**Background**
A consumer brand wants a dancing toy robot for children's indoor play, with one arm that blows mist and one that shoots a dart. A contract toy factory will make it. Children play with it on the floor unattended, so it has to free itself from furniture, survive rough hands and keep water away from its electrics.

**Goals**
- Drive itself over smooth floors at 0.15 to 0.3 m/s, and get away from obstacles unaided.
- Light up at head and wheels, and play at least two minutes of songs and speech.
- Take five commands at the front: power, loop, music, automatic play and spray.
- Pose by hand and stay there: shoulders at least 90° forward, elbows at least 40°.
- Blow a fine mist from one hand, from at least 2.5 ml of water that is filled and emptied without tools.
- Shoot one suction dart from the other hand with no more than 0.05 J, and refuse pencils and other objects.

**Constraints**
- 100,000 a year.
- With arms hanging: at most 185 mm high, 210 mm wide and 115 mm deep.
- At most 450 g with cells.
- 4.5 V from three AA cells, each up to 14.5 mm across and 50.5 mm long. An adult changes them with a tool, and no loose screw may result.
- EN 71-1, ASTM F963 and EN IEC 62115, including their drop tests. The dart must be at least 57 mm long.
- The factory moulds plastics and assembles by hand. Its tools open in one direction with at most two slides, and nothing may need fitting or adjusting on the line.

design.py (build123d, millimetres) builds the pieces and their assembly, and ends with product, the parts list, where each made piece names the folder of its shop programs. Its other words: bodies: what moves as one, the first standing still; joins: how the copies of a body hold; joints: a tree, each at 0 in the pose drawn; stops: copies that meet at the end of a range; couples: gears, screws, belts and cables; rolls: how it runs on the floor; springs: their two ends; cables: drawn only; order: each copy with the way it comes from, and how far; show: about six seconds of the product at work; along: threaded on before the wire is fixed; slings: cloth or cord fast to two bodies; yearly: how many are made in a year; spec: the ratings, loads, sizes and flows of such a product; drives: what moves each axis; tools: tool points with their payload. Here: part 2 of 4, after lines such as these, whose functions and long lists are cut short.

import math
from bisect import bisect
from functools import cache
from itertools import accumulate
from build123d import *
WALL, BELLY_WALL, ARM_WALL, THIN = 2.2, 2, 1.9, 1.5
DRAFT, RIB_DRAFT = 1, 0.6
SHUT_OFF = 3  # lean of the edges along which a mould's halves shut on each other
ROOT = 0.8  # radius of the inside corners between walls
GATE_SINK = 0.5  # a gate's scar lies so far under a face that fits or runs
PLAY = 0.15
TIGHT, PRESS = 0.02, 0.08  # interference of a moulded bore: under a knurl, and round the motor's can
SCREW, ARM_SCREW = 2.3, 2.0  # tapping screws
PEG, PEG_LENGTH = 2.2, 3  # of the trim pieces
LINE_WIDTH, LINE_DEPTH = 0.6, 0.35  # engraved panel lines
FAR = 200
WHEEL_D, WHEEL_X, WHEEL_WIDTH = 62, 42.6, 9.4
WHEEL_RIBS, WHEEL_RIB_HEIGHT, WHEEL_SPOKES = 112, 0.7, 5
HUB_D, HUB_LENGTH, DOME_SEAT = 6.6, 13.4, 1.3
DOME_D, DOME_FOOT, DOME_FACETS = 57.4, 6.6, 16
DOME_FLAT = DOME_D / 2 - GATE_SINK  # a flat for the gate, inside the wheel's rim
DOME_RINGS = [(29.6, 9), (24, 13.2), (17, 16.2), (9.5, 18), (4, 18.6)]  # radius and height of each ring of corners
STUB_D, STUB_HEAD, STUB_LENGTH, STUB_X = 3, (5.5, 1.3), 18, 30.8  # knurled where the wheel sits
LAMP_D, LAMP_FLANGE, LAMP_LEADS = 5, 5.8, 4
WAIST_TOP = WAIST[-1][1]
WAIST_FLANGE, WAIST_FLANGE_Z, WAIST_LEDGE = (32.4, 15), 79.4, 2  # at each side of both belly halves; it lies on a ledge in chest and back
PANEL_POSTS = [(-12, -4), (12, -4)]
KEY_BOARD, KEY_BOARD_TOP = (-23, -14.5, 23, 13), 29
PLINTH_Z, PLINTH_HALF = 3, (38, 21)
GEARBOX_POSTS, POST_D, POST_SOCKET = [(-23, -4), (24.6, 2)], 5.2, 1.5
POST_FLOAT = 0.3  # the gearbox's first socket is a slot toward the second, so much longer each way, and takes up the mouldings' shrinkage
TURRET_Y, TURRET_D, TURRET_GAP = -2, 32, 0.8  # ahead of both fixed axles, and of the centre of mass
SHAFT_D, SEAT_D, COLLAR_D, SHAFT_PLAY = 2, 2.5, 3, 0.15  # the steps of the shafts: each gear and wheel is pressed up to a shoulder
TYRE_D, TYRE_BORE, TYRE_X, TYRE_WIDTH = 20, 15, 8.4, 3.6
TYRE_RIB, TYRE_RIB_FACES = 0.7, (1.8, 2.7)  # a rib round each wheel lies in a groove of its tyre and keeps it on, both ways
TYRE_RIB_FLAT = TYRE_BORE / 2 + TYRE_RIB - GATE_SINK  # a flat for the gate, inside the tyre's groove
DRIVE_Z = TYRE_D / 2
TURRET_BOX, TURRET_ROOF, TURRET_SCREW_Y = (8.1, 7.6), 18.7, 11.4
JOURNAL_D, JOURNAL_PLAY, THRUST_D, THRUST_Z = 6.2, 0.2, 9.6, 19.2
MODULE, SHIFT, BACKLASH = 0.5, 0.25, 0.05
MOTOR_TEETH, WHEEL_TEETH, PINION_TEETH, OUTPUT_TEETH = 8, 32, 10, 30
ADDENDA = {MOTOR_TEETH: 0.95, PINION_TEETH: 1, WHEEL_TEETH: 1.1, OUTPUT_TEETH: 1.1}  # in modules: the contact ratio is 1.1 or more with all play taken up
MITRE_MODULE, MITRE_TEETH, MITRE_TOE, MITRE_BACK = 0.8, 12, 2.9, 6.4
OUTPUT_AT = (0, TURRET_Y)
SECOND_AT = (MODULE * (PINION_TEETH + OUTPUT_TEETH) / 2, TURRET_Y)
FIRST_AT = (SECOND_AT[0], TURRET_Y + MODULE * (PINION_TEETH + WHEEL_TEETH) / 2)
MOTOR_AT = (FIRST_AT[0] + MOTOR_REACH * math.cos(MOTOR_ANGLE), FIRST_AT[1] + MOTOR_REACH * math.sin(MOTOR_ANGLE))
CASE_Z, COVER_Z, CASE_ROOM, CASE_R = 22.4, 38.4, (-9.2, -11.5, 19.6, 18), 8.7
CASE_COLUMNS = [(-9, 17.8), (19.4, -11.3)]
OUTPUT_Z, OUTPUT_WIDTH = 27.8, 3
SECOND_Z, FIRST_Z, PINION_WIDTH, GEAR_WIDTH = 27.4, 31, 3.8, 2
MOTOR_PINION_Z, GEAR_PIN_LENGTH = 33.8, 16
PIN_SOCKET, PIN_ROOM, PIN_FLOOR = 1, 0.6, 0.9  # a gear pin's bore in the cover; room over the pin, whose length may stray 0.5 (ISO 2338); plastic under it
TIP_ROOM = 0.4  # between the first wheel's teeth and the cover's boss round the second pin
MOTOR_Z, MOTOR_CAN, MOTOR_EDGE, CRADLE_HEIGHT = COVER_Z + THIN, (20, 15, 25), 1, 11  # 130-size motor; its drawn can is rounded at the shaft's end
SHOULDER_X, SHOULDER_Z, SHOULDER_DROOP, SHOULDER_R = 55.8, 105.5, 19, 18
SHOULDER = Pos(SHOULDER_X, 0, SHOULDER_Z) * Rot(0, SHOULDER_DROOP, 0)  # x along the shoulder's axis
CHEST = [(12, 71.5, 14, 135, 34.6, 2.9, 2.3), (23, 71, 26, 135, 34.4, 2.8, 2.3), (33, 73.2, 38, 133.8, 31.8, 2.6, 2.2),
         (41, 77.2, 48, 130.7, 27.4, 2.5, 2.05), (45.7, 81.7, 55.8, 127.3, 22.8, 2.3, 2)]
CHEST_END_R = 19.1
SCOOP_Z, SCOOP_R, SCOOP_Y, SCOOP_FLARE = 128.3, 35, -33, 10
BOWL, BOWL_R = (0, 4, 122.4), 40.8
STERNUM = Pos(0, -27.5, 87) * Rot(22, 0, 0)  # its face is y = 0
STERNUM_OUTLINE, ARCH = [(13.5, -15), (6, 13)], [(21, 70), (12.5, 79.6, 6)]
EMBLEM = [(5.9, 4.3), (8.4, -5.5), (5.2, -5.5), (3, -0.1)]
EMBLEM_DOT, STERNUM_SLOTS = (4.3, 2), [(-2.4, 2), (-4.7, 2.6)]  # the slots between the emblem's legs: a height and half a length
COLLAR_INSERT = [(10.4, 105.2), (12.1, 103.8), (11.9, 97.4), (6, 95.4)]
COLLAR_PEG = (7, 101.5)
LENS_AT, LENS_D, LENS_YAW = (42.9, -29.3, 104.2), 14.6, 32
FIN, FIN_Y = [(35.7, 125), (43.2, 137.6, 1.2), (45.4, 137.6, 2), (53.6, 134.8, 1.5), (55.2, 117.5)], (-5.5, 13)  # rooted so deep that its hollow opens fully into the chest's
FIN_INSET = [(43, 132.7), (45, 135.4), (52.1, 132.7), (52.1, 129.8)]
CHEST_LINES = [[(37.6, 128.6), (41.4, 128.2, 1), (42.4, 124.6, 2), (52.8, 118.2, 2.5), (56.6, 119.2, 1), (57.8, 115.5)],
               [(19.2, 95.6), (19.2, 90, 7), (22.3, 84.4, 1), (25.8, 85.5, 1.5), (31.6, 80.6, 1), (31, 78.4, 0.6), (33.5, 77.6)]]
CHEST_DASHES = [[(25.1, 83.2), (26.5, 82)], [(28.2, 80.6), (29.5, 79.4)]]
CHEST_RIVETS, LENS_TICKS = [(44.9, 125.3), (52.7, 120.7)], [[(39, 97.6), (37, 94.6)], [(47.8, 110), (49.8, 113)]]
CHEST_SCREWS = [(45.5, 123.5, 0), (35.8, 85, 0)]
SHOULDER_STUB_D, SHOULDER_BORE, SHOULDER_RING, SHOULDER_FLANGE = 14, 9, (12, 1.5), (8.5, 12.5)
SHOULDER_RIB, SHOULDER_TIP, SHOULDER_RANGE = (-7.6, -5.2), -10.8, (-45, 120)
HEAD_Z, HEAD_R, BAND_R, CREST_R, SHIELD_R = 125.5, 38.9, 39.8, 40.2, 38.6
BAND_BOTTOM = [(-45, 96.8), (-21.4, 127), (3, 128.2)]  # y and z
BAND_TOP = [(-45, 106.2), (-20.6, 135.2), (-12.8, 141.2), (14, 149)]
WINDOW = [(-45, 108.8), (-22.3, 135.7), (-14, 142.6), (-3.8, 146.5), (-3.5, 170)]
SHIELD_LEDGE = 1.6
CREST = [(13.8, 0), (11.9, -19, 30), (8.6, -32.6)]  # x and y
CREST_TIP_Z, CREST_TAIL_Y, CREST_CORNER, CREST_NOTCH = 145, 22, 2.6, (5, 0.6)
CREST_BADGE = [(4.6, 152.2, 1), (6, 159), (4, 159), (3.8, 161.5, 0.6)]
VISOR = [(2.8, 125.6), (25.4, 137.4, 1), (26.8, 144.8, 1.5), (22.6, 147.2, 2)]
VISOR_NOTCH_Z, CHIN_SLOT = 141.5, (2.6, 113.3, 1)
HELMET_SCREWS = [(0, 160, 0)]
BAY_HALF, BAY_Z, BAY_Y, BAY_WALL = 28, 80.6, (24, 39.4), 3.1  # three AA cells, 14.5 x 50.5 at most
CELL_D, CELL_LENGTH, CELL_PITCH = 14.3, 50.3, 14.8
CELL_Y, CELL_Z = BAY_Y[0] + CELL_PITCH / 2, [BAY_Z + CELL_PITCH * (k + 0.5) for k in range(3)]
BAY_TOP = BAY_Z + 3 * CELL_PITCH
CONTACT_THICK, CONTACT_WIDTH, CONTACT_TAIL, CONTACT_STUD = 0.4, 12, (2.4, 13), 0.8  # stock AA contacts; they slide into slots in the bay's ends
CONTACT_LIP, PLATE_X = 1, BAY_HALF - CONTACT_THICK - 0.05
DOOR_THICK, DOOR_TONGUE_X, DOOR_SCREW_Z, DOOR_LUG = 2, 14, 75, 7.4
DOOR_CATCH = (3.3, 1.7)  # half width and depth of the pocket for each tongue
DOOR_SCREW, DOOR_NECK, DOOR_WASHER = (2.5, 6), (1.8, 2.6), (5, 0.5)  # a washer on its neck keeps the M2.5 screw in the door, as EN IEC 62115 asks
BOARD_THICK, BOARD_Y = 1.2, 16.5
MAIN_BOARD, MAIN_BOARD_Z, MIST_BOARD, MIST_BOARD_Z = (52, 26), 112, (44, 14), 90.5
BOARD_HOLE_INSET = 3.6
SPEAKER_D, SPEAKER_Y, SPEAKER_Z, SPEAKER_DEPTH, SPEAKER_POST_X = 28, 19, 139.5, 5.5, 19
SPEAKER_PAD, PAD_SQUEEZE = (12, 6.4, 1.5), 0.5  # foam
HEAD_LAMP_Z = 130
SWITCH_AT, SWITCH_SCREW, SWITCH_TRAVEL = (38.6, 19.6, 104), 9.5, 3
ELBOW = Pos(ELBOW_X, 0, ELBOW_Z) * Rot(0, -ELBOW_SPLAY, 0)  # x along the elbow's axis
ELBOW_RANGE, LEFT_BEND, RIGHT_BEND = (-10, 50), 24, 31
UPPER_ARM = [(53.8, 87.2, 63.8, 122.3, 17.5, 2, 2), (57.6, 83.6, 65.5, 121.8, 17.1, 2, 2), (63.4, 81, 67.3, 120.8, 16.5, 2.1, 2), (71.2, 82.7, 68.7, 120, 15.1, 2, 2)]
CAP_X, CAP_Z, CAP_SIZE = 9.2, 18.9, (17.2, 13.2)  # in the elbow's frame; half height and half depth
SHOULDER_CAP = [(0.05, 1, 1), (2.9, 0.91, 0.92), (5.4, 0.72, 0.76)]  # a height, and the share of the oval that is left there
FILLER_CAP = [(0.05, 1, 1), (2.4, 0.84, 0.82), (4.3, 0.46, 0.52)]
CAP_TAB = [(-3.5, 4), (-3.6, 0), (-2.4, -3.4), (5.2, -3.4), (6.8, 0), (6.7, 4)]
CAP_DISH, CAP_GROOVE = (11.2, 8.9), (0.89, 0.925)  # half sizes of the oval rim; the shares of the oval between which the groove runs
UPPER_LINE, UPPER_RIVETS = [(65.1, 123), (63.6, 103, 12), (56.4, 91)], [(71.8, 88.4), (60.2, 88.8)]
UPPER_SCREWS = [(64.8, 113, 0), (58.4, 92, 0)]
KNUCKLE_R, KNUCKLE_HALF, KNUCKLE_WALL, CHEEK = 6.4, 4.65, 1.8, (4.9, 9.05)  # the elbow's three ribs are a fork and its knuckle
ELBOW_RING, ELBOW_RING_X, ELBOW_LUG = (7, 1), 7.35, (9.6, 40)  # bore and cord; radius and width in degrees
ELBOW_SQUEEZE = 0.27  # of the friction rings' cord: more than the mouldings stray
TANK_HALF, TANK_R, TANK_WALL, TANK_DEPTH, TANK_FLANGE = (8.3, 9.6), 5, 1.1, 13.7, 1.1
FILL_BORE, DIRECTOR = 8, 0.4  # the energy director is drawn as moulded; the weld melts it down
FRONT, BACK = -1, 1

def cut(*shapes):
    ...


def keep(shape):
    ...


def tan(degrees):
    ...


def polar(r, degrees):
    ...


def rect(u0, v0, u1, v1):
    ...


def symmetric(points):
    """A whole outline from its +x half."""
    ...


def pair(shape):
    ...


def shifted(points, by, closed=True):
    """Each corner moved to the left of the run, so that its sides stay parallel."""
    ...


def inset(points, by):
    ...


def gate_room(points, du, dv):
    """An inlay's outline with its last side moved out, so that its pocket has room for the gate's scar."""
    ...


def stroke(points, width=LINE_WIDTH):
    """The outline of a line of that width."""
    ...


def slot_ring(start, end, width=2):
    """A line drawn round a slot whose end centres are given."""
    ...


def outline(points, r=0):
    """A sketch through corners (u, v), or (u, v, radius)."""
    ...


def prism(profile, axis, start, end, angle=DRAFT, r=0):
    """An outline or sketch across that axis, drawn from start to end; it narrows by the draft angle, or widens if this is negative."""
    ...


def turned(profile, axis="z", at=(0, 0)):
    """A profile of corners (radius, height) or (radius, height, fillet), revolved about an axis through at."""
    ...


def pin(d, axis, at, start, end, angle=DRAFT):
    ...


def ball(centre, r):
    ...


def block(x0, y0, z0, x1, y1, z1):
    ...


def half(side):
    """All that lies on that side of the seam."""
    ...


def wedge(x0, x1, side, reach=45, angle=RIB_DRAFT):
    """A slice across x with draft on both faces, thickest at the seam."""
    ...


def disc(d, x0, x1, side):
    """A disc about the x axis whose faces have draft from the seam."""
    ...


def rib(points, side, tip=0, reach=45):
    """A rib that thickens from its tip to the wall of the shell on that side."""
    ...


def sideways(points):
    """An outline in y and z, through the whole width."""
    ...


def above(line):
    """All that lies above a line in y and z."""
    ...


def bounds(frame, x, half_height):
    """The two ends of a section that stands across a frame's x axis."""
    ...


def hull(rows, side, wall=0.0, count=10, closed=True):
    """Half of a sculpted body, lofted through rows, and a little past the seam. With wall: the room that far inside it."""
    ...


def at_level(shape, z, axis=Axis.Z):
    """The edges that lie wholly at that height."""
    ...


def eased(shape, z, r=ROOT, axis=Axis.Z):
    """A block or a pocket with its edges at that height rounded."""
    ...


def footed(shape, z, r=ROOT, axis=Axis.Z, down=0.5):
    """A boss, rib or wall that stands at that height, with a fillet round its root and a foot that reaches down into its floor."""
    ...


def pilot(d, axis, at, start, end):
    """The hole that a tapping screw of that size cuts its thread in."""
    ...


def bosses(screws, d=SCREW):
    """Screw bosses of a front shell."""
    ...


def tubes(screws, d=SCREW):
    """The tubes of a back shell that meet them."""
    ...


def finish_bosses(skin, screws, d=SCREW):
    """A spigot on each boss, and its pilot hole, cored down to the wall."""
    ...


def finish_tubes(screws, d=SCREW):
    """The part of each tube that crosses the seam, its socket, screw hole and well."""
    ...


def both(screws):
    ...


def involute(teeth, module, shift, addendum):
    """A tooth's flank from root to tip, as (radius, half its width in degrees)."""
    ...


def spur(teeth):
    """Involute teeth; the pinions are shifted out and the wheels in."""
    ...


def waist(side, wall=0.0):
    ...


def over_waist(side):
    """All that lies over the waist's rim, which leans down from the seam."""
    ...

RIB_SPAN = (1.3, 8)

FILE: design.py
@cache
def make_wheel():
    r, root, pitch = WHEEL_D / 2, WHEEL_D / 2 - WHEEL_RIB_HEIGHT, 360 / WHEEL_RIBS
    low, high = RIB_SPAN
    with BuildPart() as wheel:
        teeth = [polar(radius, pitch * (k + a)) for k in range(WHEEL_RIBS) for radius, a in ((root + 0.1, -0.36), (r, -0.17), (r, 0.17), (root + 0.1, 0.36))]
        add(prism(teeth, "z", low, high, RIB_DRAFT))
        add(turned([(0, 0), (root - 0.6, 0), (root - 0.05, low), (root - 0.15, WHEEL_WIDTH, 0.7), (0, WHEEL_WIDTH)]))
        bore = DOME_D / 2 + PLAY
        cut(turned([(0, WALL), (bore - 0.9, WALL), (bore - 0.8, DOME_FOOT), (bore, DOME_FOOT), (bore + 0.05, WHEEL_WIDTH + 1), (0, WHEEL_WIDTH + 1)]))
        window = pin(47, "z", (0, 0), -1, WALL + 1, 0) - pin(22, "z", (0, 0), -1, WALL + 1, 0)
        cut(window - [Rot(0, 0, 360 * k / WHEEL_SPOKES) * block(0, -2, -2, 30, 2, 4) for k in range(WHEEL_SPOKES)])
        add(pin(HUB_D, "z", (0, 0), 0.5, HUB_LENGTH))
        cut(turned([(0, 0), (STUB_D / 2 + 0.3, 0), ((STUB_D - TIGHT) / 2, 0.4), ((STUB_D - TIGHT) / 2, 6.2), (0, 6.2)]))
        cut(pilot(SCREW, "z", (0, 0), HUB_LENGTH, 7.4))
    return wheel.part


def facets(wall=0.0):
    """The dome's faceted crown: rings of corners, each half a facet on from the last."""
    rings = [[Vector(*polar(r - wall * r / 50, 360 * (k + j / 2) / DOME_FACETS), z - wall) for k in range(DOME_FACETS + 1)] for j, (r, z) in enumerate(DOME_RINGS)]
    foot = [Vector(p.X, p.Y, 0) for p in rings[0]]
    sides = [foot[-2::-1], rings[-1][:-1]] + [[foot[k], foot[k + 1], rings[0][k + 1], rings[0][k]] for k in range(DOME_FACETS)]
    sides += [t for a, b in zip(rings, rings[1:]) for k in range(DOME_FACETS) for t in ([a[k], a[k + 1], b[k]], [a[k + 1], b[k + 1], b[k]])]
    return Solid(Shell([Face(Wire.make_polygon(side)) for side in sides])).fix()


@cache
def make_dome():
    with BuildPart() as dome:
        add(facets())
        keep(pin(DOME_D, "z", (0, 0), DOME_FOOT, 20))
        keep(prism(rect(-40, -40, 40, DOME_FLAT), "z", DOME_FOOT, 20))
        cut(facets(WALL) & pin(DOME_D - 2 * WALL, "z", (0, 0), DOME_FOOT - 1, 20) - pin(7.4, "z", (0, 0), HUB_LENGTH, 20, -DRAFT))
        cut(pin(2 * SCREW + 0.2, "z", (0, 0), HUB_LENGTH + DOME_SEAT, 20, -DRAFT), pin(SCREW + 0.3, "z", (0, 0), 0, 20, 0))
    return dome.part


def stub_profile():
    (head, height), r = STUB_HEAD, STUB_D / 2
    return [(0, -height), (head / 2, -height, 0.2), (head / 2, 0, 0.2), (r, 0, 0.2), (r, STUB_LENGTH - 0.4), (r - 0.25, STUB_LENGTH), (0, STUB_LENGTH)]


def make_stub_axle():
    with BuildPart() as stub:
        add(turned(stub_profile()))
    return stub.part


# ---------------------------------------------------------------- gearbox and turret

def bore(d, start, end, lead=0.2, angle=0):
    """A shaft's bore with a lead-in at its start; it narrows from there by the draft angle."""
    return turned([(0, start), (d / 2 + lead, start), (d / 2, start + math.copysign(0.3, end - start)), (d / 2 - (abs(end - start) - 0.3) * tan(angle), end), (0, end)])


def case_room(grow=0.0):
    return inset(rect(*CASE_ROOM), -grow)


PIN_Z = COVER_Z + PIN_SOCKET - PIN_ROOM - GEAR_PIN_LENGTH
OUTPUT_SHOULDERS = (DRIVE_Z + MITRE_BACK, OUTPUT_Z)


def post_slot(d):
    """A slot of that width at the first post, on the line to the second."""
    (x0, y0), (x1, y1) = GEARBOX_POSTS
    with BuildSketch() as slot:
        with Locations((x0, y0)):
            SlotCenterToCenter(2 * POST_FLOAT, d, rotation=math.degrees(math.atan2(y1 - y0, x1 - x0)))
    return slot.sketch


def case_outline(grow):
    """The case's wall or its cover from above, blended into the two screw columns."""
    with BuildSketch() as sketch:
        add(outline(case_room(grow), CASE_R + grow))
        wall = sketch.wire()
        with Locations(*CASE_COLUMNS):
            Circle(SCREW + 0.6)
        fillet([v for v in sketch.vertices(Select.LAST) if wall.distance_to(v) < 0.001], ROOT)
    return sketch.sketch


def make_gear_case():
    floor, mouth, round_post = CASE_Z + THIN + 0.3, CASE_Z - POST_SOCKET, GEARBOX_POSTS[1]
    with BuildPart() as room:
        add(prism(case_room(), "z", floor, COVER_Z, -RIB_DRAFT, CASE_R))
        cut(pin(THRUST_D, "z", OUTPUT_AT, floor, OUTPUT_Z - 0.5), pin(4.2, "z", SECOND_AT, floor, SECOND_Z - 0.1), pin(4.4, "z", FIRST_AT, floor, FIRST_Z - 0.1))
        fillet(at_level(room, floor), ROOT)
    with BuildPart() as case:
        add(prism(case_outline(THIN + 0.3), "z", CASE_Z, COVER_Z, RIB_DRAFT))
        # The ears are channels: they carry the tyres' load to the chassis
        for (x, y), wall in zip(GEARBOX_POSTS, (CASE_ROOM[0] - 2.1, CASE_ROOM[2] + 2.1)):
            end = x + math.copysign(4 + POST_FLOAT, x)
            ear = prism(rect(min(end, 0), y - 4.4, max(end, 0), y + 4.4), "z", CASE_Z, CASE_Z + 7, DRAFT, 0.5)
            add(ear - eased(prism(rect(min(2 * x, wall), y - 2.8, max(2 * x, wall), y + 2.8), "z", floor, COVER_Z, -DRAFT, 0.8), floor, 0.5))
        cut(room.part)
        # Under the floor: a pad below each gear pin, the lower end of the turret's bearing, and a socket on each of the chassis's posts, one round and one slotted
        add([pin(4.4, "z", at, CASE_Z, PIN_Z - PIN_FLOOR) for at in (FIRST_AT, SECOND_AT)])
        add([footed(pin(THRUST_D, "z", OUTPUT_AT, THRUST_Z, CASE_Z, -DRAFT), CASE_Z), pin(POST_D + 2.6, "z", round_post, CASE_Z, mouth), prism(post_slot(POST_D + 2.6), "z", CASE_Z, mouth)])
        cut(Pos(*OUTPUT_AT) * bore(JOURNAL_D + JOURNAL_PLAY, THRUST_Z, OUTPUT_Z, angle=RIB_DRAFT), Pos(*round_post) * bore(POST_D + 0.1, mouth, CASE_Z))
        cut(prism(post_slot(POST_D + 0.1), "z", mouth, CASE_Z, 0), prism(post_slot(POST_D + 0.5), "z", mouth, mouth + 0.4, 34))
        cut(*[Pos(*at) * bore(SHAFT_D - 2 * TIGHT, z - 0.1, PIN_Z) for at, z in ((SECOND_AT, SECOND_Z), (FIRST_AT, FIRST_Z))])
        cut(*[pilot(SCREW, "z", at, COVER_Z, COVER_Z - 9) for at in CASE_COLUMNS])
        cut(pin(SCREW + 0.3, "z", round_post, CASE_Z, floor, 0), prism(post_slot(SCREW + 0.3), "z", CASE_Z, floor, 0))
    return case.part


def can(grow=0.0):
    """The section of a 130-size motor."""
    with BuildSketch() as section:
        Circle(MOTOR_CAN[0] / 2 + grow)
        Rectangle(MOTOR_CAN[0] + 9, MOTOR_CAN[1] + 2 * grow, mode=Mode.INTERSECT)
    return section.sketch


def make_gear_cover():
    with BuildPart() as cover:
        add(prism(case_outline(THIN + 0.1), "z", COVER_Z, MOTOR_Z))
        add(Pos(*MOTOR_AT) * footed(prism(can(1.6), "z", MOTOR_Z, MOTOR_Z + CRADLE_HEIGHT, RIB_DRAFT), MOTOR_Z, down=THIN))
        seats = [(OUTPUT_AT, COVER_Z - 3), (SECOND_AT, SECOND_Z + PINION_WIDTH + GEAR_WIDTH + 0.2), (FIRST_AT, FIRST_Z + PINION_WIDTH + GEAR_WIDTH + 0.2)]
        add([footed(pin(3.9, "z", at, z, COVER_Z, -RIB_DRAFT), COVER_Z) for at, z in seats])
        # A flat on the second pin's boss lets the first wheel's teeth pass
        flat = FIRST_AT[1] - MODULE * (WHEEL_TEETH / 2 + ADDENDA[WHEEL_TEETH] - SHIFT) - TIP_ROOM
        cut(prism(rect(SECOND_AT[0] - 3, flat, SECOND_AT[0] + 3, flat + 1), "z", seats[2][1] + TIP_ROOM, seats[1][1], -RIB_DRAFT))
        cut(Pos(*OUTPUT_AT) * bore(SHAFT_D + SHAFT_PLAY, seats[0][1], COVER_Z + 0.6), *[Pos(*at) * bore(SHAFT_D + 0.04, z, COVER_Z + PIN_SOCKET) for at, z in seats[1:]])
        land = MOTOR_Z + ROOT + 2.7
        cut(Pos(*MOTOR_AT) * eased(prism(can(-PRESS / 2), "z", MOTOR_Z, land, 0), MOTOR_Z), Pos(*MOTOR_AT) * prism(can(0.1), "z", land, MOTOR_Z + CRADLE_HEIGHT, -RIB_DRAFT))
        cut(pin(6.15, "z", MOTOR_AT, COVER_Z - 1, MOTOR_Z, 0), *[pin(SCREW + 0.3, "z", at, COVER_Z, MOTOR_Z, 0) for at in CASE_COLUMNS])
    return cover.part


def make_motor_pinion():
    with BuildPart() as gear:
        extrude(spur(MOTOR_TEETH), PINION_WIDTH)
        cut(pin(SHAFT_D - TIGHT, "z", (0, 0), 0, PINION_WIDTH, 0))
    return gear.part


@cache
def make_cluster_gear():
    with BuildPart() as gear:
        extrude(spur(PINION_TEETH), PINION_WIDTH)
        extrude(Plane.XY.offset(PINION_WIDTH) * spur(WHEEL_TEETH), GEAR_WIDTH)
        cut(bore(SHAFT_D + SHAFT_PLAY, PINION_WIDTH + GEAR_WIDTH, 0))
    return gear.part


def make_output_gear():
    with BuildPart() as gear:
        extrude(spur(OUTPUT_TEETH), OUTPUT_WIDTH)
        cut(turned([(2.8, OUTPUT_WIDTH), (2.9, 1.6), (5.3, 1.6), (5.4, OUTPUT_WIDTH)]))
        cut(bore(SEAT_D - TIGHT, 0, OUTPUT_WIDTH, lead=0.1))
    return gear.part


@cache
def make_mitre_gear():
    """The 1:1 crown pair: straight teeth on a 45 degree cone whose apex is the origin."""
    r, virtual = MITRE_TEETH * MITRE_MODULE / 2, MITRE_TEETH * math.sqrt(2)
    rises = [((radius - virtual * MITRE_MODULE / 2) / math.sqrt(2), a * math.sqrt(2)) for radius, a in involute(virtual, MITRE_MODULE, 0, 0.95)]
    flank = [((r + h) / (r - h), a - 0.4) for h, a in rises]
    tooth = [(s, -a) for s, a in flank] + flank[::-1]
    with BuildPart() as gear:
        add(Solid.make_loft([Wire.make_polygon([(*polar(s * z, 360 * k / MITRE_TEETH + a), z) for k in range(MITRE_TEETH) for s, a in tooth]) for z in (MITRE_TOE, MITRE_BACK)], ruled=True))
        keep(pin(2 * r + 0.6, "z", (0, 0), 0, MITRE_BACK + 1, 0))
        cut(bore(SEAT_D - TIGHT, MITRE_BACK, 0, lead=0.1))
    return gear.part


def shaft_profile(start, *steps):
    """A shaft with chamfered ends; each step is a diameter and the height at which it ends."""
    ends = [start] + [z for _, z in steps]
    first, *middle, last = [(d / 2, z) for k, (d, _) in enumerate(steps) for z in ends[k:k + 2]]
    return [(0, start), (first[0] - 0.2, start), (first[0], start + 0.3), *middle, (last[0], last[1] - 0.3), (last[0] - 0.2, last[1]), (0, last[1])]


def shaft(profile):
    with BuildPart() as rod:
        add(turned(profile))
    return rod.part


OUTPUT_SHAFT = shaft_profile(DRIVE_Z + MITRE_TOE, (SEAT_D, OUTPUT_SHOULDERS[0]), (COLLAR_D, OUTPUT_SHOULDERS[1]), (SEAT_D, OUTPUT_Z + OUTPUT_WIDTH), (SHAFT_D, COVER_Z))
DRIVE_AXLE = shaft_profile(-TYRE_X - TYRE_WIDTH, (SHAFT_D, -TYRE_X), (SEAT_D, -MITRE_TOE), (COLLAR_D, MITRE_TOE), (SEAT_D, TYRE_X), (SHAFT_D, TYRE_X + TYRE_WIDTH))


def make_output_shaft():  # knurled under its gears
    return shaft(OUTPUT_SHAFT)


def make_drive_axle():  # knurled under its gear and wheels; the tail runs on a second one, without the gear
    return shaft(DRIVE_AXLE)


def turret_room(start, end, angle):
    x, y = TURRET_BOX
    return prism(rect(THIN - x, THIN - y, x - THIN, y - THIN), "z", start, end, angle, 0.8)


TURRET_SCREWS = [(0, TURRET_SCREW_Y), (0, -TURRET_SCREW_Y)]
TURRET_SEAT = DRIVE_Z - THIN


def make_turret():
    x, y = TURRET_BOX
    with BuildPart() as turret:
        add(prism(rect(-x, -y, x, y), "z", DRIVE_Z, TURRET_ROOF, RIB_DRAFT, 2))
        add([pin(2 * SCREW + 0.6, "z", at, DRIVE_Z, DRIVE_Z + 8.5, RIB_DRAFT) for at in TURRET_SCREWS])
        add(prism(rect(-0.8, -TURRET_SCREW_Y, 0.8, TURRET_SCREW_Y), "z", DRIVE_Z, DRIVE_Z + 8, RIB_DRAFT))
        cut(turret_room(DRIVE_Z, TURRET_ROOF - THIN, RIB_DRAFT))
        low, top, r = OUTPUT_SHOULDERS[0] + 0.1, OUTPUT_SHOULDERS[1] - PLAY, JOURNAL_D / 2
        tip = r - (top - 0.3 - THRUST_Z) * tan(RIB_DRAFT)
        add(turned([(0, low), (2.8, low), (2.9, TURRET_ROOF - 0.5), (THRUST_D / 2, TURRET_ROOF - 0.5), (THRUST_D / 2 - 0.05, THRUST_Z), (r, THRUST_Z), (tip, top - 0.3), (tip - 0.3, top), (0, top)]))
        cut(bore(COLLAR_D + SHAFT_PLAY, low, THRUST_Z), pin(COLLAR_D + SHAFT_PLAY, "z", (0, 0), TURRET_ROOF - 0.7, OUTPUT_Z, -RIB_DRAFT))
        cut(pin(SEAT_D + SHAFT_PLAY, "x", (0, DRIVE_Z), -15, 15, 0))
        cut(*[pilot(SCREW, "z", at, DRIVE_Z, DRIVE_Z + 7.3) for at in TURRET_SCREWS])
    return turret.part


def make_turret_cover():
    x, y = TURRET_BOX
    floor, r = PLINTH_Z + THIN, 0.5  # the corners' radius clears the mitre gear
    with BuildSketch() as walls:
        add(outline(rect(-x, -y, x, y), 2))
        with Locations(*TURRET_SCREWS):
            Circle(SCREW + 1.7)
        fillet([v for v in walls.vertices() if abs(v.X) < SCREW], r)
    with BuildPart() as cover:
        add(pin(TURRET_D, "z", (0, 0), PLINTH_Z, floor))
        add(prism(walls.sketch, "z", PLINTH_Z, DRIVE_Z, RIB_DRAFT))
        fillet(cover.faces().filter_by(Plane.XY).sort_by(Axis.Z)[1].inner_wires()[0].edges(), r)
        cut(*pair(prism(rect(x, -8.8, TYRE_X + TYRE_WIDTH + 0.4, 8.8), "z", 0, 6, 0, 0.8)))
        cut(eased(turret_room(DRIVE_Z, floor, RIB_DRAFT), floor, r), pin(SEAT_D + SHAFT_PLAY, "x", (0, DRIVE_Z), -15, 15, 0))
        cut(*[pin(2 * SCREW + 0.4, "z", at, TURRET_SEAT, 0, -DRAFT) for at in TURRET_SCREWS])
        cut(*[pin(SCREW + 0.3, "z", at, 0, DRIVE_Z, 0) for at in TURRET_SCREWS])
    return cover.part


def make_drive_wheel():
    r, (inner, outer) = TYRE_BORE / 2, TYRE_RIB_FACES
    crest = r + TYRE_RIB
    with BuildPart() as wheel:
        add(turned([(0, 0), (r, 0), (r, inner), (crest, inner), (crest, outer, 0.3), (r, outer), (r, TYRE_WIDTH - 0.3), (r - 0.3, TYRE_WIDTH), (0, TYRE_WIDTH)]))
        cut(block(TYRE_RIB_FLAT, -r, inner, crest + 1, r, outer))
        cut(turned([(2.4, TYRE_WIDTH), (2.5, 1.4), (r - 1.5, 1.4), (r - 1.4, TYRE_WIDTH)]), bore(SHAFT_D - TIGHT, 0, TYRE_WIDTH, lead=0.1))
    return wheel.part


def make_tyre():
    r, (inner, outer) = TYRE_BORE / 2 * 0.975, TYRE_RIB_FACES
    with BuildPart() as tyre:
        add(turned([(r, 0.9), (TYRE_D / 2, 0.9, 0.5), (TYRE_D / 2, TYRE_WIDTH, 0.5), (r, TYRE_WIDTH)]))
        cut(pin(2 * (r + TYRE_RIB), "z", (0, 0), inner - 0.05, outer + 0.05, 0))
    return tyre.part


# ---------------------------------------------------------------- chest and back

HEAD = (0, 0, HEAD_Z)
WAIST_RESTS = {FRONT: (22, -12, 8.5), BACK: (24.2, 10.4, 7)}
ON_LENS = Rot(0, 0, LENS_YAW)
EMBLEM_PEG = (0, 2)
INSET_Y = FIN_Y[0] + 1.3


@cache
def lobes(side, wall=0.0):
    """The two rounded halves of the chest, from shoulder to shoulder."""
    rows = CHEST + [(*bounds(SHOULDER, -PLAY, (-CHEST_END_R, CHEST_END_R)), CHEST_END_R - 0.6, 2.1, 2.1)]
    return hull([(-r[0], r[1], -r[2], *r[3:]) for r in rows[::-1]] + rows, side, wall, 15)


def lens_seat(d):
    """A lens's raised ring, facing -y from the origin."""
    return turned([(0, 0), (d / 2 + 1, 0), (d / 2 + 3.6, 3.6), (0, 3.6)], "y")


def fin(side, wall=0.0):
    depth = abs(FIN_Y[side > 0]) - wall - 1.3 * bool(wall) * (side < 0)
    points = inset([p[:2] for p in FIN], wall) if wall else FIN
    return prism(points, "y", -side * 0.5, side * depth, 2 if side < 0 else 4)


def chest_body(wall=0.0, details=()):
    """The outside of the chest, or the room so far inside it."""
    with BuildPart() as body:
        add(lobes(FRONT, wall))
        for shapes, mode in details:
            add(shapes, mode=mode)
        add(pair(fin(FRONT, wall * 0.8)))
        r = SCOOP_R + wall
        cut(turned([(0, -45), (r + (SCOOP_Y + 45) * tan(SCOOP_FLARE), -45), (r + (SCOOP_Y - 3) * tan(SCOOP_FLARE), 3), (0, 3)], "y", (0, SCOOP_Z)))
        cut(STERNUM * prism(inset(symmetric(STERNUM_OUTLINE), -wall / 2), "y", wall, -8, -35))
        add(ball(BOWL, BOWL_R - wall) - above([(y, z + 2 * bool(wall)) for y, z in BAND_BOTTOM[:2]] + [(50, BAND_BOTTOM[2][1] + 2.3 + 2 * bool(wall))]) & block(-FAR, -FAR, 0, FAR, 1.5, FAR))
    return body.part


def shoulder_ribs(side):
    return pair(SHOULDER * rib(rect(SHOULDER_RIB[0] + 0.2, -10.5, SHOULDER_RIB[1] - 0.2, 10.5), side))


def shoulder_bores():
    """The bearing in the end wall, and the seat in the rib that squeezes the O-ring by a fifth."""
    seat = SHOULDER_RING[0] / 2 + 0.8 * SHOULDER_RING[1]
    return pair(SHOULDER * pin(2 * seat, "x", (0, 0), SHOULDER_RIB[0] - 0.5, 3, 0))


def waist_opening(side):
    return waist(side, -0.35).moved(Pos(0, 0, 0.5)) & block(-FAR, -FAR, 0, FAR, FAR, WAIST_TOP - 0.8)


def waist_rests(side):
    """Ribs that stand on the waist's rim and carry what presses on the torso."""
    x, tip, height = WAIST_RESTS[side]
    return pair(rib(rect(x - 0.8, WAIST_TOP - 4, x + 0.8, WAIST_TOP + height), side, tip) & over_waist(side).moved(Pos(0, 0, 0.1)))


def waist_ledges(side):
    """The ledge under the waist's flange, and the web that stands beside the flange and ties the ledge to the screw boss."""
    x, top = WAIST_FLANGE[0] + PLAY, WAIST_FLANGE_Z - 0.1
    return pair(rib([(24, top - WAIST_LEDGE), (45, top - WAIST_LEDGE), (45, top), (x + 1.4, top), (x + 1.4, CHEST_SCREWS[1][1]), (x, CHEST_SCREWS[1][1]), (x, top), (24, top)], side))


def head_opening():
    return ball(HEAD, BAND_R + PLAY) + pin(2 * (BAND_R + PLAY), "z", (0, 0), HEAD_Z, 170, 0) & above([(y, z - 0.1) for y, z in BAND_BOTTOM[:2]] + [(3, BAND_BOTTOM[1][1] - 0.5)])


def trim_pegs():
    """Where the collar insert, the emblem and the lenses are pegged: x, y of the face, and z."""
    x, z = COLLAR_PEG
    y = BOWL[1] - math.sqrt(BOWL_R**2 - x * x - (z - BOWL[2]) ** 2)
    return [(x, y, z), (-x, y, z), tuple((STERNUM * Pos(EMBLEM_PEG[0], 0, EMBLEM_PEG[1])).position), LENS_AT, (-LENS_AT[0], *LENS_AT[1:])]


def peg(x, y, z):
    return pin(PEG, "y", (x, z), y - 0.55, y + PEG_LENGTH, 0)


def peg_hole(x, y, z):
    return pin(PEG + 0.1, "y", (x, z), y - 3, y + 5.5, 0)


@cache
def make_chest():
    screws = both(CHEST_SCREWS)
    engraved = [prism(stroke(line), "y", -45, -6, 0) for line in CHEST_LINES] + [prism(slot_ring(*line), "y", -45, -6, 0) for line in CHEST_DASHES]
    raised = [pin(4.4, "y", at, -6, -45, 0.1) for at in CHEST_RIVETS] + [prism(stroke(line, 1.5), "y", -6, -45, 0) for line in LENS_TICKS]
    lines = Compound(engraved) - lobes(FRONT, LINE_DEPTH)
    studs = Compound(raised) & lobes(FRONT, -0.6)
    seat = Pos(LENS_AT) * ON_LENS * lens_seat(LENS_D)
    with BuildPart() as room:
        add(chest_body(WALL))
        scoop = room.faces().filter_by(GeomType.CONE)[0]
        fillet([e for e in scoop.edges() if e.center().Y < SCOOP_Y + 8], WALL / 2)
        cut(*bosses(screws), *shoulder_ribs(FRONT), *waist_rests(FRONT))
        cut(*waist_ledges(FRONT))
    with BuildPart() as chest:
        add(chest_body(details=[(pair(studs), Mode.ADD), (pair(seat), Mode.ADD), (pair(lines), Mode.SUBTRACT)]))
        keep(half(FRONT))
        cut(room.part)
        cut(head_opening())
        cut(waist_opening(FRONT))
        cut(prism(symmetric(ARCH), "y", -14, -40, -DRAFT))
        cut(*shoulder_bores(), *pair(prism(inset(gate_room(FIN_INSET, GATE_SINK - 0.2, 0), -0.25), "y", INSET_Y, -9, -DRAFT)))
        cut(*[peg_hole(*at) for at in trim_pegs()])
        cut(*[STERNUM * prism(rect(-w, z - 0.75, w, z + 0.75), "y", -0.1, 0.6, 24, 0.6) for z, w in STERNUM_SLOTS])
        finish_bosses(lobes(FRONT), screws)
    return chest.part


def bay(grow, start, end, angle):
    return prism(inset(rect(-BAY_HALF, BAY_Z, BAY_HALF, BAY_TOP), -grow), "y", start, end, angle, max(grow, 0.5))


def back_body(wall=0.0):
    """The outside of the back, with the rear of the head and the cell pack, or the room so far inside it."""
    with BuildPart() as body:
        add(lobes(BACK, wall))
        add(ball(HEAD, HEAD_R - wall), mode=Mode.ADD)
        add(pair(fin(BACK, wall * 0.8)))
        if wall:
            cut(bay(BAY_WALL - 1, BAY_Y[0] - wall, 45, -RIB_DRAFT))
            add(bay(BAY_WALL - wall + 0.3, BAY_Y[0] - wall, -1, -RIB_DRAFT))
        else:
            add(ball(HEAD, BAND_R) & sideways([(-1, 126), (-1, 146.2), (13, 145.8, 4), (15, 138, 5), (14, 126)]))
            add(ball(HEAD, CREST_R) & prism(symmetric([(CREST[0][0] - 4, -1), (7, CREST_TAIL_Y, 3)]), "z", 150, 170, 0))
            add(bay(BAY_WALL, BAY_Y[1], 0.5, -RIB_DRAFT))
            fillet([e for e in body.edges(Select.NEW) if abs(e.center().X) > BAY_HALF and e.length > 2 * CELL_PITCH], ROOT)
            add(prism(symmetric([(DOOR_LUG / 2, DOOR_SCREW_Z - DOOR_LUG / 2, 3.4), (DOOR_LUG / 2, BAY_Z - 2.5)]), "y", BAY_Y[1], 10, -RIB_DRAFT))
            add(prism(rect(-BAY_HALF, BAY_TOP + 0.3, BAY_HALF, BAY_TOP + BAY_WALL - 0.1), "y", BAY_Y[1] - 1, BAY_Y[1] + DOOR_THICK))
    return body.part


def board_holes(size, z):
    return [(s * (size[0] / 2 - BOARD_HOLE_INSET), z) for s in (1, -1)]


BOARD_POSTS = board_holes(MAIN_BOARD, MAIN_BOARD_Z) + board_holes(MIST_BOARD, MIST_BOARD_Z)
CLAMP_Y = SPEAKER_Y - SPEAKER_DEPTH - SPEAKER_PAD[2] + PAD_SQUEEZE
CLAMP_POSTS = [(SPEAKER_POST_X, SPEAKER_Z), (-SPEAKER_POST_X, SPEAKER_Z)]
SWITCH_POSTS = [(SWITCH_AT[0], SWITCH_AT[2] + s * SWITCH_SCREW) for s in (1, -1)]
# Each contact plate: its side, its middle, and the cells that it spans
CONTACTS = [(-1, CELL_Z[0], 1), (1, CELL_Z[2], 1), (1, (CELL_Z[0] + CELL_Z[1]) / 2, 2), (-1, (CELL_Z[1] + CELL_Z[2]) / 2, 2)]


def contact_half(cells):
    return (CONTACT_WIDTH + (cells - 1) * CELL_PITCH) / 2

def contact_slots(side):
    """The lips at one end of the bay that hold the edges of its two contact plates."""
    foot, top = CELL_Y - CONTACT_WIDTH / 2, CELL_Y + CONTACT_WIDTH / 2
    with BuildPart() as lips:
        add(prism(rect(side * (PLATE_X - CONTACT_LIP - 0.2), BAY_Z - 0.5, side * (BAY_HALF + 0.5), BAY_TOP + 0.5), "y", BAY_Y[0] - 0.5, top, RIB_DRAFT))
        for s, z, cells in CONTACTS:
            w = contact_half(cells)
            if s == side:
                cut(prism(rect(s * 20, z - w + CONTACT_LIP, s * 30, z + w - CONTACT_LIP), "y", foot, top, -RIB_DRAFT))
                cut(prism(rect(s * PLATE_X, z - w - 0.05, s * 30, z + w + 0.05), "y", foot, top, -RIB_DRAFT))
    return lips.part


def switch_pocket(wall=0.0):
    x, y, z = SWITCH_AT
    return prism(inset(rect(x - 4, z - 4.4, x + 4, z + 4.4), -wall), "y", y + THIN - wall, 40, -DRAFT, 1.5 + wall)


def tongue_channels():
    """The ways that the core takes to form the catches for the door's tongues; their floors and sides lean, as the cavity shuts on them."""
    span = (BAY_Y[1] - 0.1, BAY_Y[0] - WALL - 0.3)
    section = rect(DOOR_TONGUE_X - DOOR_CATCH[0], BAY_TOP - 0.5, DOOR_TONGUE_X + DOOR_CATCH[0], BAY_TOP + DOOR_CATCH[1])
    return pair(prism(section, "y", *span, -SHUT_OFF) & prism(rect(0, BAY_Z, BAY_HALF, BAY_TOP + DOOR_CATCH[1]), "y", *span, -RIB_DRAFT))


def channel_roofs():
    half_width = DOOR_CATCH[0] + THIN + 0.9
    return pair(prism(rect(DOOR_TONGUE_X - half_width, BAY_TOP, DOOR_TONGUE_X + half_width, BAY_TOP + DOOR_CATCH[1] + THIN), "y", BAY_Y[1] - 0.1, BAY_Y[0] - WALL, RIB_DRAFT))


@cache
def make_back():
    screws = both(CHEST_SCREWS) + HELMET_SCREWS
    with BuildPart() as room:
        add(back_body(WALL))
        fillet([e for e in room.faces().filter_by(GeomType.SPHERE).edges() if e.center().Y > BAY_Y[0]], ROOT)
        cut(*tubes(screws), *shoulder_ribs(BACK), *waist_rests(BACK))
        cut(*waist_ledges(BACK))
        # The stop that the shoulder's half flange meets at both ends of its swing
        (near, far), (back, forward) = SHOULDER_FLANGE, SHOULDER_RANGE
        (y0, z0), (y1, z1), top = polar(near + 0.3, back), polar(far + 0.4, back), polar(far, 90 - forward)[1]
        stop = prism([(y0, z0), (y1, z1), (45, z1 - 0.6), (45, top + 0.45), (y0 + 0.8, top - 0.03)], "x", SHOULDER_TIP - 1.2, SHOULDER_RIB[0] + 1, 0)
        cut(*pair(SHOULDER * (stop & rib(rect(SHOULDER_TIP + 0.2, -20, SHOULDER_RIB[0] + 1, 20), BACK))))
        # Ribs behind the helmet, and the speaker's cradle
        cut(*[Pos(HEAD) * Rot(0, a, 0) * rib(rect(-0.7, HEAD_R - 4, 0.7, 42), BACK) for a in (-48, 48)])
        r = SPEAKER_D / 2
        cut(*[Pos(0, 0, SPEAKER_Z) * Rot(0, a, 0) * step for a in (-50, 50, -125, 125)
              for step in (rib(rect(-0.7, r - 1.6, 0.7, r + 1), BACK, SPEAKER_Y), rib(rect(-0.8, r + PLAY, 0.8, r + 2), BACK, SPEAKER_Y - 2.5))])
        cut(*[pin(2 * SCREW, "y", at, y, 45, -RIB_DRAFT) for posts, y in ((BOARD_POSTS, BOARD_Y), (CLAMP_POSTS, CLAMP_Y), (SWITCH_POSTS, SWITCH_AT[1])) for at in posts])
        cut(switch_pocket(THIN), *channel_roofs())
    with BuildPart() as back:
        add(back_body())
        keep(half(BACK))
        cut(room.part)
        cut(waist_opening(BACK))
        cut(bay(0, BAY_Y[0], 45, -RIB_DRAFT), switch_pocket(), *shoulder_bores())
        add([prism(rect(-21, z - 0.7, 21, z + 0.7), "y", BAY_Y[0] - 0.5, BAY_Y[0] + 4.8, 3) for z in (BAY_Z + CELL_PITCH, BAY_Z + 2 * CELL_PITCH)])
        add([contact_slots(s) for s in (1, -1)])
        fillet([e for e in at_level(back, BAY_Y[0], Axis.Y) if abs(e.center().X) < BAY_HALF], ROOT)
        cut(*tongue_channels())
        width = CONTACT_TAIL[0] / 2 + 0.1
        cut(*[prism(rect(s * (PLATE_X - 0.4), z - width, s * (BAY_HALF - 0.01), z + width), "y", CELL_Y, BAY_Y[0] - 2.5, 0) for s, z, _ in CONTACTS[:2]])
        cut(pin(DOOR_SCREW[0] + 1, "y", (0, DOOR_SCREW_Z), BAY_Y[1], BAY_Y[1] - 5, 0), pin(3.2, "y", (0, DOOR_SCREW_Z), BAY_Y[1] - 5, BAY_Y[0] - 1.5, RIB_DRAFT))
        cut(*[prism(rect(x - 0.75, SPEAKER_Z + 2 - h, x + 0.75, SPEAKER_Z + 2 + h), "y", 28, 42, 0, 0.7) for x, h in ((-7, 5), (-3.5, 7), (0, 7.5), (3.5, 7), (7, 5))])
        x, y, z = SWITCH_AT
        cut(prism(rect(x - 1.8, z - 1.8 - SWITCH_TRAVEL / 2, x + 1.8, z + 1.8 + SWITCH_TRAVEL / 2), "y", y - 1, y + 3, 0))
        cut(*[pilot(SCREW, "y", at, y, y + depth) for posts, y, depth in ((BOARD_POSTS, BOARD_Y, 6.2), (CLAMP_POSTS, CLAMP_Y, 15)) for at in posts])
        cut(*[pilot(ARM_SCREW, "y", at, y, y + 6.1) for at in SWITCH_POSTS])
        finish_tubes(screws)
    return back.part


def make_battery_door():
    x, y = BAY_HALF + BAY_WALL, BAY_Y[1]
    with BuildPart() as door:
        add(prism(symmetric([(4.2, DOOR_SCREW_Z - 4.2, 3.9), (4.2, BAY_Z - BAY_WALL, 1), (x, BAY_Z - BAY_WALL, 3), (x, BAY_TOP + 0.1, 0.5)]), "y", y, y + DOOR_THICK))
        add(pair(prism([(y + 0.5, BAY_TOP - 2), (y - 1.6, BAY_TOP - 2), (y - 1.6, BAY_TOP + 1.4), (y - 0.7, BAY_TOP + 1.5), (y - 0.2, BAY_TOP + 1), (y - 0.2, BAY_TOP + 0.1), (y + 0.5, BAY_TOP - 0.1)],
                       "x", DOOR_TONGUE_X - 3, DOOR_TONGUE_X + 3, 0)))
        add([prism(rect(-7, z - 0.5, 7, z + 0.5), "y", y + 1, y + DOOR_THICK + 0.5, 5) for z in (CELL_Z[0], CELL_Z[0] + 2.5, CELL_Z[0] + 5)])
        add(pair(prism(rect(20, BAY_Z + 4, 21.2, BAY_TOP - 2), "y", y + 0.5, CELL_Y + CELL_D / 2 + 0.1, 3)))
        cut(pin(DOOR_SCREW[0] + 0.2, "y", (0, DOOR_SCREW_Z), y - 1, y + 3, 0), pin(DOOR_WASHER[0] + 0.2, "y", (0, DOOR_SCREW_Z), y, y + DOOR_WASHER[1] + 0.05, 0))
    return door.part


def coil(spring):
    with BuildPart() as tube:
        with BuildSketch():
            Circle(spring["outer"] / 2)
            Circle(spring["outer"] / 2 - spring["wire"], mode=Mode.SUBTRACT)
        extrude(amount=spring["fitted_length"])
    return tube.part


LAMP_Y = CLAMP_Y - 3.2


def make_speaker_clamp():  # holds the visor's lamp too
    x, low = SPEAKER_POST_X + 3.4, HEAD_LAMP_Z - 4.6
    with BuildPart() as clamp:
        add(prism(symmetric([(4.6, low, 4.4), (4.6, SPEAKER_Z - 3.4, 2), (x, SPEAKER_Z - 3.4, 3), (x, SPEAKER_Z + 3.4, 3)]), "y", CLAMP_Y, CLAMP_Y - THIN))
        add(pin(8.2, "y", (0, HEAD_LAMP_Z), CLAMP_Y, LAMP_Y - 2.5))
        cut(turned([(0, CLAMP_Y), (2.3, CLAMP_Y), (2.2, LAMP_Y), (LAMP_FLANGE / 2 + 0.05, LAMP_Y), (LAMP_FLANGE / 2 + 0.08, LAMP_Y - 3), (0, LAMP_Y - 3)], "y", (0, HEAD_LAMP_Z)))
        cut(*[pin(SCREW + 0.3, "y", at, CLAMP_Y, CLAMP_Y - 3, 0) for at in CLAMP_POSTS])
    return clamp.part


def board(corners, holes):
    with BuildPart() as plate:
        with BuildSketch():
            add(outline(rect(*corners)))
            with Locations(*holes):
                Circle(1.35, mode=Mode.SUBTRACT)
        extrude(amount=BOARD_THICK)
    return plate.part


def centred(size):
    return -size[0] / 2, -size[1] / 2, size[0] / 2, size[1] / 2


def make_main_board():
    return board(centred(MAIN_BOARD), board_holes(MAIN_BOARD, 0))


def make_mist_board():
    return board(centred(MIST_BOARD), board_holes(MIST_BOARD, 0))


def make_key_board():
    return board(KEY_BOARD, PANEL_POSTS)


# ---------------------------------------------------------------- chest trim

def lens(d, yaw):
    with BuildPart() as part:
        with BuildSketch(Plane.XY):
            with BuildLine():
                Polyline((0, -2.3), (0, 0), (d / 2, 0), (d / 2 - 0.6, -0.8))
                TangentArc((0, -2.3), (d / 2 - 0.6, -0.8), tangent=(1, 0))
            make_face()
        revolve(axis=Axis.Y)
        add(part.part.moved(Rot(0, 0, yaw)), mode=Mode.REPLACE)
        add(pin(PEG, "y", (0, 0), -1.2, PEG_LENGTH, 0))
    return part.part


def make_chest_lens():
    return lens(LENS_D, LENS_YAW)


def make_collar_insert():
    with BuildPart() as insert:
        add(prism(symmetric([(0, 104.1)] + COLLAR_INSERT), "y", -20, -40, 0.1) & ball(BOWL, BOWL_R + 1.2))
        add(prism(rect(-7.4, 96.9, 7.4, 99.6), "y", -20, -40, 0.1, 1.2) & ball(BOWL, BOWL_R + 2.2))
        cut(ball(BOWL, BOWL_R + 0.03))
        add([peg(x, y - 0.3, z) for x, y, z in trim_pegs()[:2]])
    return insert.part


def make_emblem():
    with BuildPart() as emblem:
        add(prism(symmetric(EMBLEM), "y", 0, -1.1, 24))
        cut(*pair(pin(1.2, "y", EMBLEM_DOT, -0.8, -2, -24)))
        add(emblem.part.moved(STERNUM), mode=Mode.REPLACE)
        add(peg(*trim_pegs()[2]))
    return emblem.part


def make_fin_inset():
    with BuildPart() as inlay:
        add(prism(FIN_INSET, "y", 0.6, -0.6, 0, 0.4))
    return inlay.part


# ---------------------------------------------------------------- head

def crest(wider=0.0, tip=CREST_TIP_Z):
    """The crest's strip, from above, down to its tip on the forehead."""
    points = [(x + wider, *rest) for x, *rest in CREST]
    x, (notch, depth) = points[-1][0], CREST_NOTCH
    front = symmetric([(notch - wider, tip + depth), (notch - wider, tip)] * (tip <= CREST_TIP_Z) + [(x - 0.5, tip, CREST_CORNER), (x + 10, 170)])
    return prism(symmetric([(points[0][0], 2)] + points[1:-1] + [(points[-1][0] - 1.5, CREST[-1][1] - 6)]), "z", 135, 170, 0) & prism(front, "y", -42, 3, -RIB_DRAFT)


def window(inward=0.0):
    """The helmet's opening round the crest, or what lies so far inside its edge; the crest's tip has no ledge."""
    line, gap = shifted(WINDOW, inward, False), min(inward, 0.2)
    strips = [crest(gap, CREST_TIP_Z - gap)] + [crest(inward, CREST_TIP_Z + 2)] * (inward > gap)
    return sideways(line + [(line[0][0], line[-1][1])]) - strips


@cache
def make_helmet():
    ledge = SHIELD_R - THIN - 0.05
    with BuildPart() as room:
        add(ball(HEAD, HEAD_R - WALL))
        cut(window(-1.5) - ball(HEAD, ledge - 1.2), *bosses(HELMET_SCREWS))
    with BuildPart() as helmet:
        add(ball(HEAD, HEAD_R))
        add(ball(HEAD, BAND_R) - above(BAND_TOP))
        add(ball(HEAD, CREST_R) & crest(-2.6, CREST_TIP_Z + 2))
        add(ball(HEAD, CREST_R + 0.55) & prism(symmetric(CREST_BADGE), "y", -10, -40, RIB_DRAFT))
        keep(above(BAND_BOTTOM))
        keep(half(FRONT))
        cut(room.part)
        cut(window() - ball(HEAD, ledge))
        cut(window(SHIELD_LEDGE))
        x, z, height = CHIN_SLOT
        cut(prism(rect(-x, z - height / 2, x, z + height / 2), "y", -30, -45, -RIB_DRAFT, 0.4))
        finish_bosses(ball(HEAD, HEAD_R), HELMET_SCREWS)
    return helmet.part


def visor_outline(grow=0.0):
    return inset(symmetric(VISOR + [(0, VISOR_NOTCH_Z, 6)]), -grow)


@cache
def make_face_shield():
    with BuildPart() as shield:
        add(ball(HEAD, SHIELD_R))
        keep(window(0.2))
        cut(ball(HEAD, SHIELD_R - THIN))
        cut(prism(visor_outline(0.3), "y", -8, -40, RIB_DRAFT))
    return shield.part


@cache
def make_visor():
    with BuildPart() as visor:
        add(prism(visor_outline(0.15), "y", -8, -40, RIB_DRAFT) & ball(HEAD, SHIELD_R + 0.3))
        add(prism(inset(symmetric([p[:2] for p in VISOR] + [(0, VISOR_NOTCH_Z)]), -0.9), "y", -3, -40, -RIB_DRAFT, 2) & ball(HEAD, SHIELD_R - THIN - 0.04) & window(SHIELD_LEDGE + 0.3) - crest(SHIELD_LEDGE + 0.3, CREST_TIP_Z - 0.4))
        cut(ball(HEAD, SHIELD_R - THIN - 1.1))
    return visor.part


# ---------------------------------------------------------------- upper arms

ON_CAP = ELBOW * Pos(CAP_X, 0, CAP_Z) * Rot(0, 90, 0)  # z outward, x down the arm


@cache
def upper_hull(side, wall=0.0):
    first = (*bounds(SHOULDER, PLAY, (-SHOULDER_R, SHOULDER_R)), SHOULDER_R, 2, 2)
    last = (*bounds(ELBOW, CAP_X, (CAP_Z - CAP_SIZE[0], CAP_Z + CAP_SIZE[0])), CAP_SIZE[1], 2, 2)
    return hull([first] + UPPER_ARM + [last], side, wall, 13)


def stub(side):
    """The shoulder's hollow stub: journal, O-ring groove and half flange, which is wider in front."""
    r, (x0, x1), ring = SHOULDER_STUB_D / 2, SHOULDER_RIB, SHOULDER_RING[0]
    middle = (x0 + x1) / 2
    journal = turned([(0, 1), (r, 1), (r, middle + 1.15), (ring / 2, middle + 0.95), (ring / 2, middle - 0.95), (r, middle - 1.15), (r, x0 - 1), (0, x0 - 1)], "x")
    return SHOULDER * (journal + disc(2 * SHOULDER_FLANGE[side == FRONT], SHOULDER_TIP, x0 - PLAY, side) & half(side))


def elbow_stop(side):
    """The rib that one of the knuckle's lugs meets at that end of the bend."""
    r, lug = ELBOW_LUG
    angle = lug - ELBOW_RANGE[0] if side == FRONT else ELBOW_RANGE[1]
    (z0, y0), (z1, y1) = polar(KNUCKLE_R + 0.25, angle), polar(r + 1, angle)
    face = prism([(side * y0, z0), (side * y1, z1), (side * 20, z1 + 0.2), (side * 20, z0 - 0.2)], "x", 0, CHEEK[1], 0)
    return face & rib(rect(KNUCKLE_HALF - KNUCKLE_WALL + 0.1, 0, CHEEK[0] + 1, 20), side)


def tank_outline(grow=0.0):
    x, y = TANK_HALF
    return outline(rect(-x - grow, -y - grow, x + grow, y + grow), TANK_R + grow)


def tab_notch(side):
    """The notch for a cap's tab, right through to the seam, so that the half can close past the tab."""
    return ON_CAP * prism(inset(CAP_TAB, -PLAY), "y", side * 6, side * 20, -RIB_DRAFT)


def fork_room(side):
    """The gap of the elbow's fork, with its bores and O-ring grooves."""
    (ring, cord), x = ELBOW_RING, ELBOW_RING_X
    fork = disc(2 * KNUCKLE_R + 3.4, -CHEEK[0], CHEEK[0], side) + pin(ring + 0.25, "x", (0, 0), -x, x, 0)
    return ELBOW * (fork + [disc(ring + 2 * (1 - ELBOW_SQUEEZE) * cord, s * x - cord / 2 - 0.25, s * x + cord / 2 + 0.25, side) for s in (1, -1)])


def stub_way():
    return SHOULDER * pin(SHOULDER_BORE, "x", (0, 0), SHOULDER_TIP - 3, 2.8, 0)


def skirt_window():
    """The window for the cap's skirt: its corners locate, and its sides lean out toward the seam."""
    x, y, r = TANK_HALF[0] + PLAY, TANK_HALF[1] + PLAY, TANK_R + PLAY
    far, seam = x - r * tan(SHUT_OFF), x + (y - r) * tan(SHUT_OFF)
    return ON_CAP * prism(symmetric([(far, -y, r), (seam, 0), (far, y, r)]), "z", -2.8, 3, 0)


def cheek_outline(r=KNUCKLE_R):
    return sideways(rect(-r, 0, r, 4.8)) + pin(2 * r, "x", (0, 0), -FAR / 2, FAR / 2, 0)


@cache
def upper_arm(side):
    with BuildPart() as room:
        add(upper_hull(side, ARM_WALL))
        cut(*(bosses if side == FRONT else tubes)(UPPER_SCREWS, ARM_SCREW))
        cut(*[ELBOW * cheek for cheek in pair(rib(rect(CHEEK[0] + 0.1, -2, CHEEK[1] + 0.05, KNUCKLE_R + 0.1), side))])
        if side == BACK:
            x, z, _ = UPPER_SCREWS[0]
            cut(rib(rect(x - 6, z - 1.2, x, z + 2.8), side))
    with BuildPart() as arm:
        add(upper_hull(side))
        cut(prism(stroke(UPPER_LINE), "y", side * 2, side * 20, 0) - upper_hull(side, LINE_DEPTH))
        if side == FRONT:
            add(Compound([pin(3, "y", at, -3, -25, 0.1) for at in UPPER_RIVETS]) & upper_hull(side, -0.5))
        keep(half(side))
        add(stub(side))
        cut(room.part)
        add(ELBOW * (cheek_outline() & wedge(-CHEEK[1], CHEEK[1], side)) & half(side))
        cut(fork_room(side), stub_way(), skirt_window())
        cut(tab_notch(side))
        add([ELBOW * stop & upper_hull(side, THIN / 2) for stop in pair(elbow_stop(side))])
        if side == FRONT:
            finish_bosses(upper_hull(side), UPPER_SCREWS, ARM_SCREW)
        else:
            finish_tubes(UPPER_SCREWS, ARM_SCREW)
    return arm.part


def handed(shape, right):
    with BuildPart() as part:
        add(shape)
        if right:
            mirror(about=Plane.YZ, mode=Mode.REPLACE)
    return part.part


def make_left_upper_arm_front():
    return handed(upper_arm(FRONT), False)


def make_left_upper_arm_back():
    return handed(upper_arm(BACK), False)


def make_right_upper_arm_front():
    return handed(upper_arm(FRONT), True)


def make_right_upper_arm_back():
    return handed(upper_arm(BACK), True)


def oval_dome(rows, wall=0.0):
    """A dome on the cap's oval: each row is a height and the share of the oval that is left there."""
    a, b = CAP_SIZE
    return Solid.make_loft([Wire([Edge.make_ellipse(a * f - wall * 1.3, b * g - wall * 1.3, Plane.XY.offset(z - wall * k / (len(rows) - 1) - bool(wall) * 0.3 * (k == 0)))])
                            for k, (z, f, g) in enumerate(rows)])


SKIRT_END = -ARM_WALL - 0.2
TANK_RIM = SKIRT_END - DIRECTOR
TAB_OUTSIDE, TAB_INSIDE = [(-3.6, 1.12, 1.19), (0.5, 1.03, 1.06)], [(-3.7, 1, 1.04), (0.06, 0.9, 0.87)]


def tank_wall(outer, inner, tip, root):
    """A wall between two lines so far inside the tank's outline; it thickens from its tip to its root."""
    return prism(tank_outline(-outer), "z", tip, root, -RIB_DRAFT) - prism(tank_outline(-inner), "z", tip, root, RIB_DRAFT)


def cap_shell(rows, tab_top, skirt):
    """A hollow dome with a tab at each side, and a skirt that enters the window in the upper arm."""
    with BuildPart() as cap:
        add(oval_dome(rows))
        add(Compound([prism(CAP_TAB, "y", s * 8, s * 20, 0) for s in (1, -1)]) & oval_dome(TAB_OUTSIDE + [tab_top]))
        cut(oval_dome(TAB_INSIDE), oval_dome(rows, THIN))
        add(skirt & (oval_dome(rows, THIN / 2) + block(-20, -20, -5, 20, 20, 0.1)))
    return cap.part


@cache
def make_shoulder_cap():
    top, (a, b), (inner, outer) = SHOULDER_CAP[-1][0], CAP_DISH, CAP_GROOVE
    roof = top - THIN
    with BuildPart() as skirt:  # rounded at its root on both sides
        add(footed(prism(tank_outline(), "z", SKIRT_END, roof, -RIB_DRAFT), roof, down=1))
        cut(eased(prism(tank_outline(-1.2), "z", SKIRT_END, roof, RIB_DRAFT), roof))
    with BuildPart() as cap:
        add(cap_shell(SHOULDER_CAP, (3.9, 0.89, 0.92), skirt.part))
        with BuildSketch(Plane.XY.offset(top)):
            Ellipse(a, b)
            Ellipse(a - 1.4, b - 1.4, mode=Mode.SUBTRACT)
        extrude(amount=0.7)
        with BuildSketch(Plane.XY.offset(2.3)):
            Ellipse(*(outer * size for size in CAP_SIZE))
            Ellipse(*(inner * size for size in CAP_SIZE), mode=Mode.SUBTRACT)
            add(outline(rect(-20, -20, -6, 20)), mode=Mode.INTERSECT)
        extrude(amount=3, mode=Mode.SUBTRACT)
        cut(*[prism(rect(-1.2, s * 12.6, 4.4, s * 13.1), "z", 1.6, top, 0) for s in (1, -1)])
    return cap.part


FILL_TOP = FILLER_CAP[-1][0]


@cache
def make_filler_cap():
    r = FILL_BORE / 2
    with BuildPart() as cap:
        add(cap_shell(FILLER_CAP, (2, 0.92, 0.9), tank_wall(0, TANK_WALL + 1.2, SKIRT_END, FILL_TOP)))
        # The tongue that locates the tank and the energy director that seals it
        add(tank_wall(TANK_WALL + 0.07, TANK_WALL + 1.17, TANK_RIM - 1, SKIRT_END))
        add(prism(tank_outline(-0.2) - tank_outline(0.2 - TANK_WALL), "z", SKIRT_END, TANK_RIM, 36))
        add(pin(FILL_BORE + 2.2, "z", (0, 0), FILL_TOP - 0.8, 0.3))
        cut(turned([(0, FILL_TOP), (r + 0.4, FILL_TOP), (r, FILL_TOP - 0.5), (r - 0.05, 0), (0, 0)]))
    return cap.part
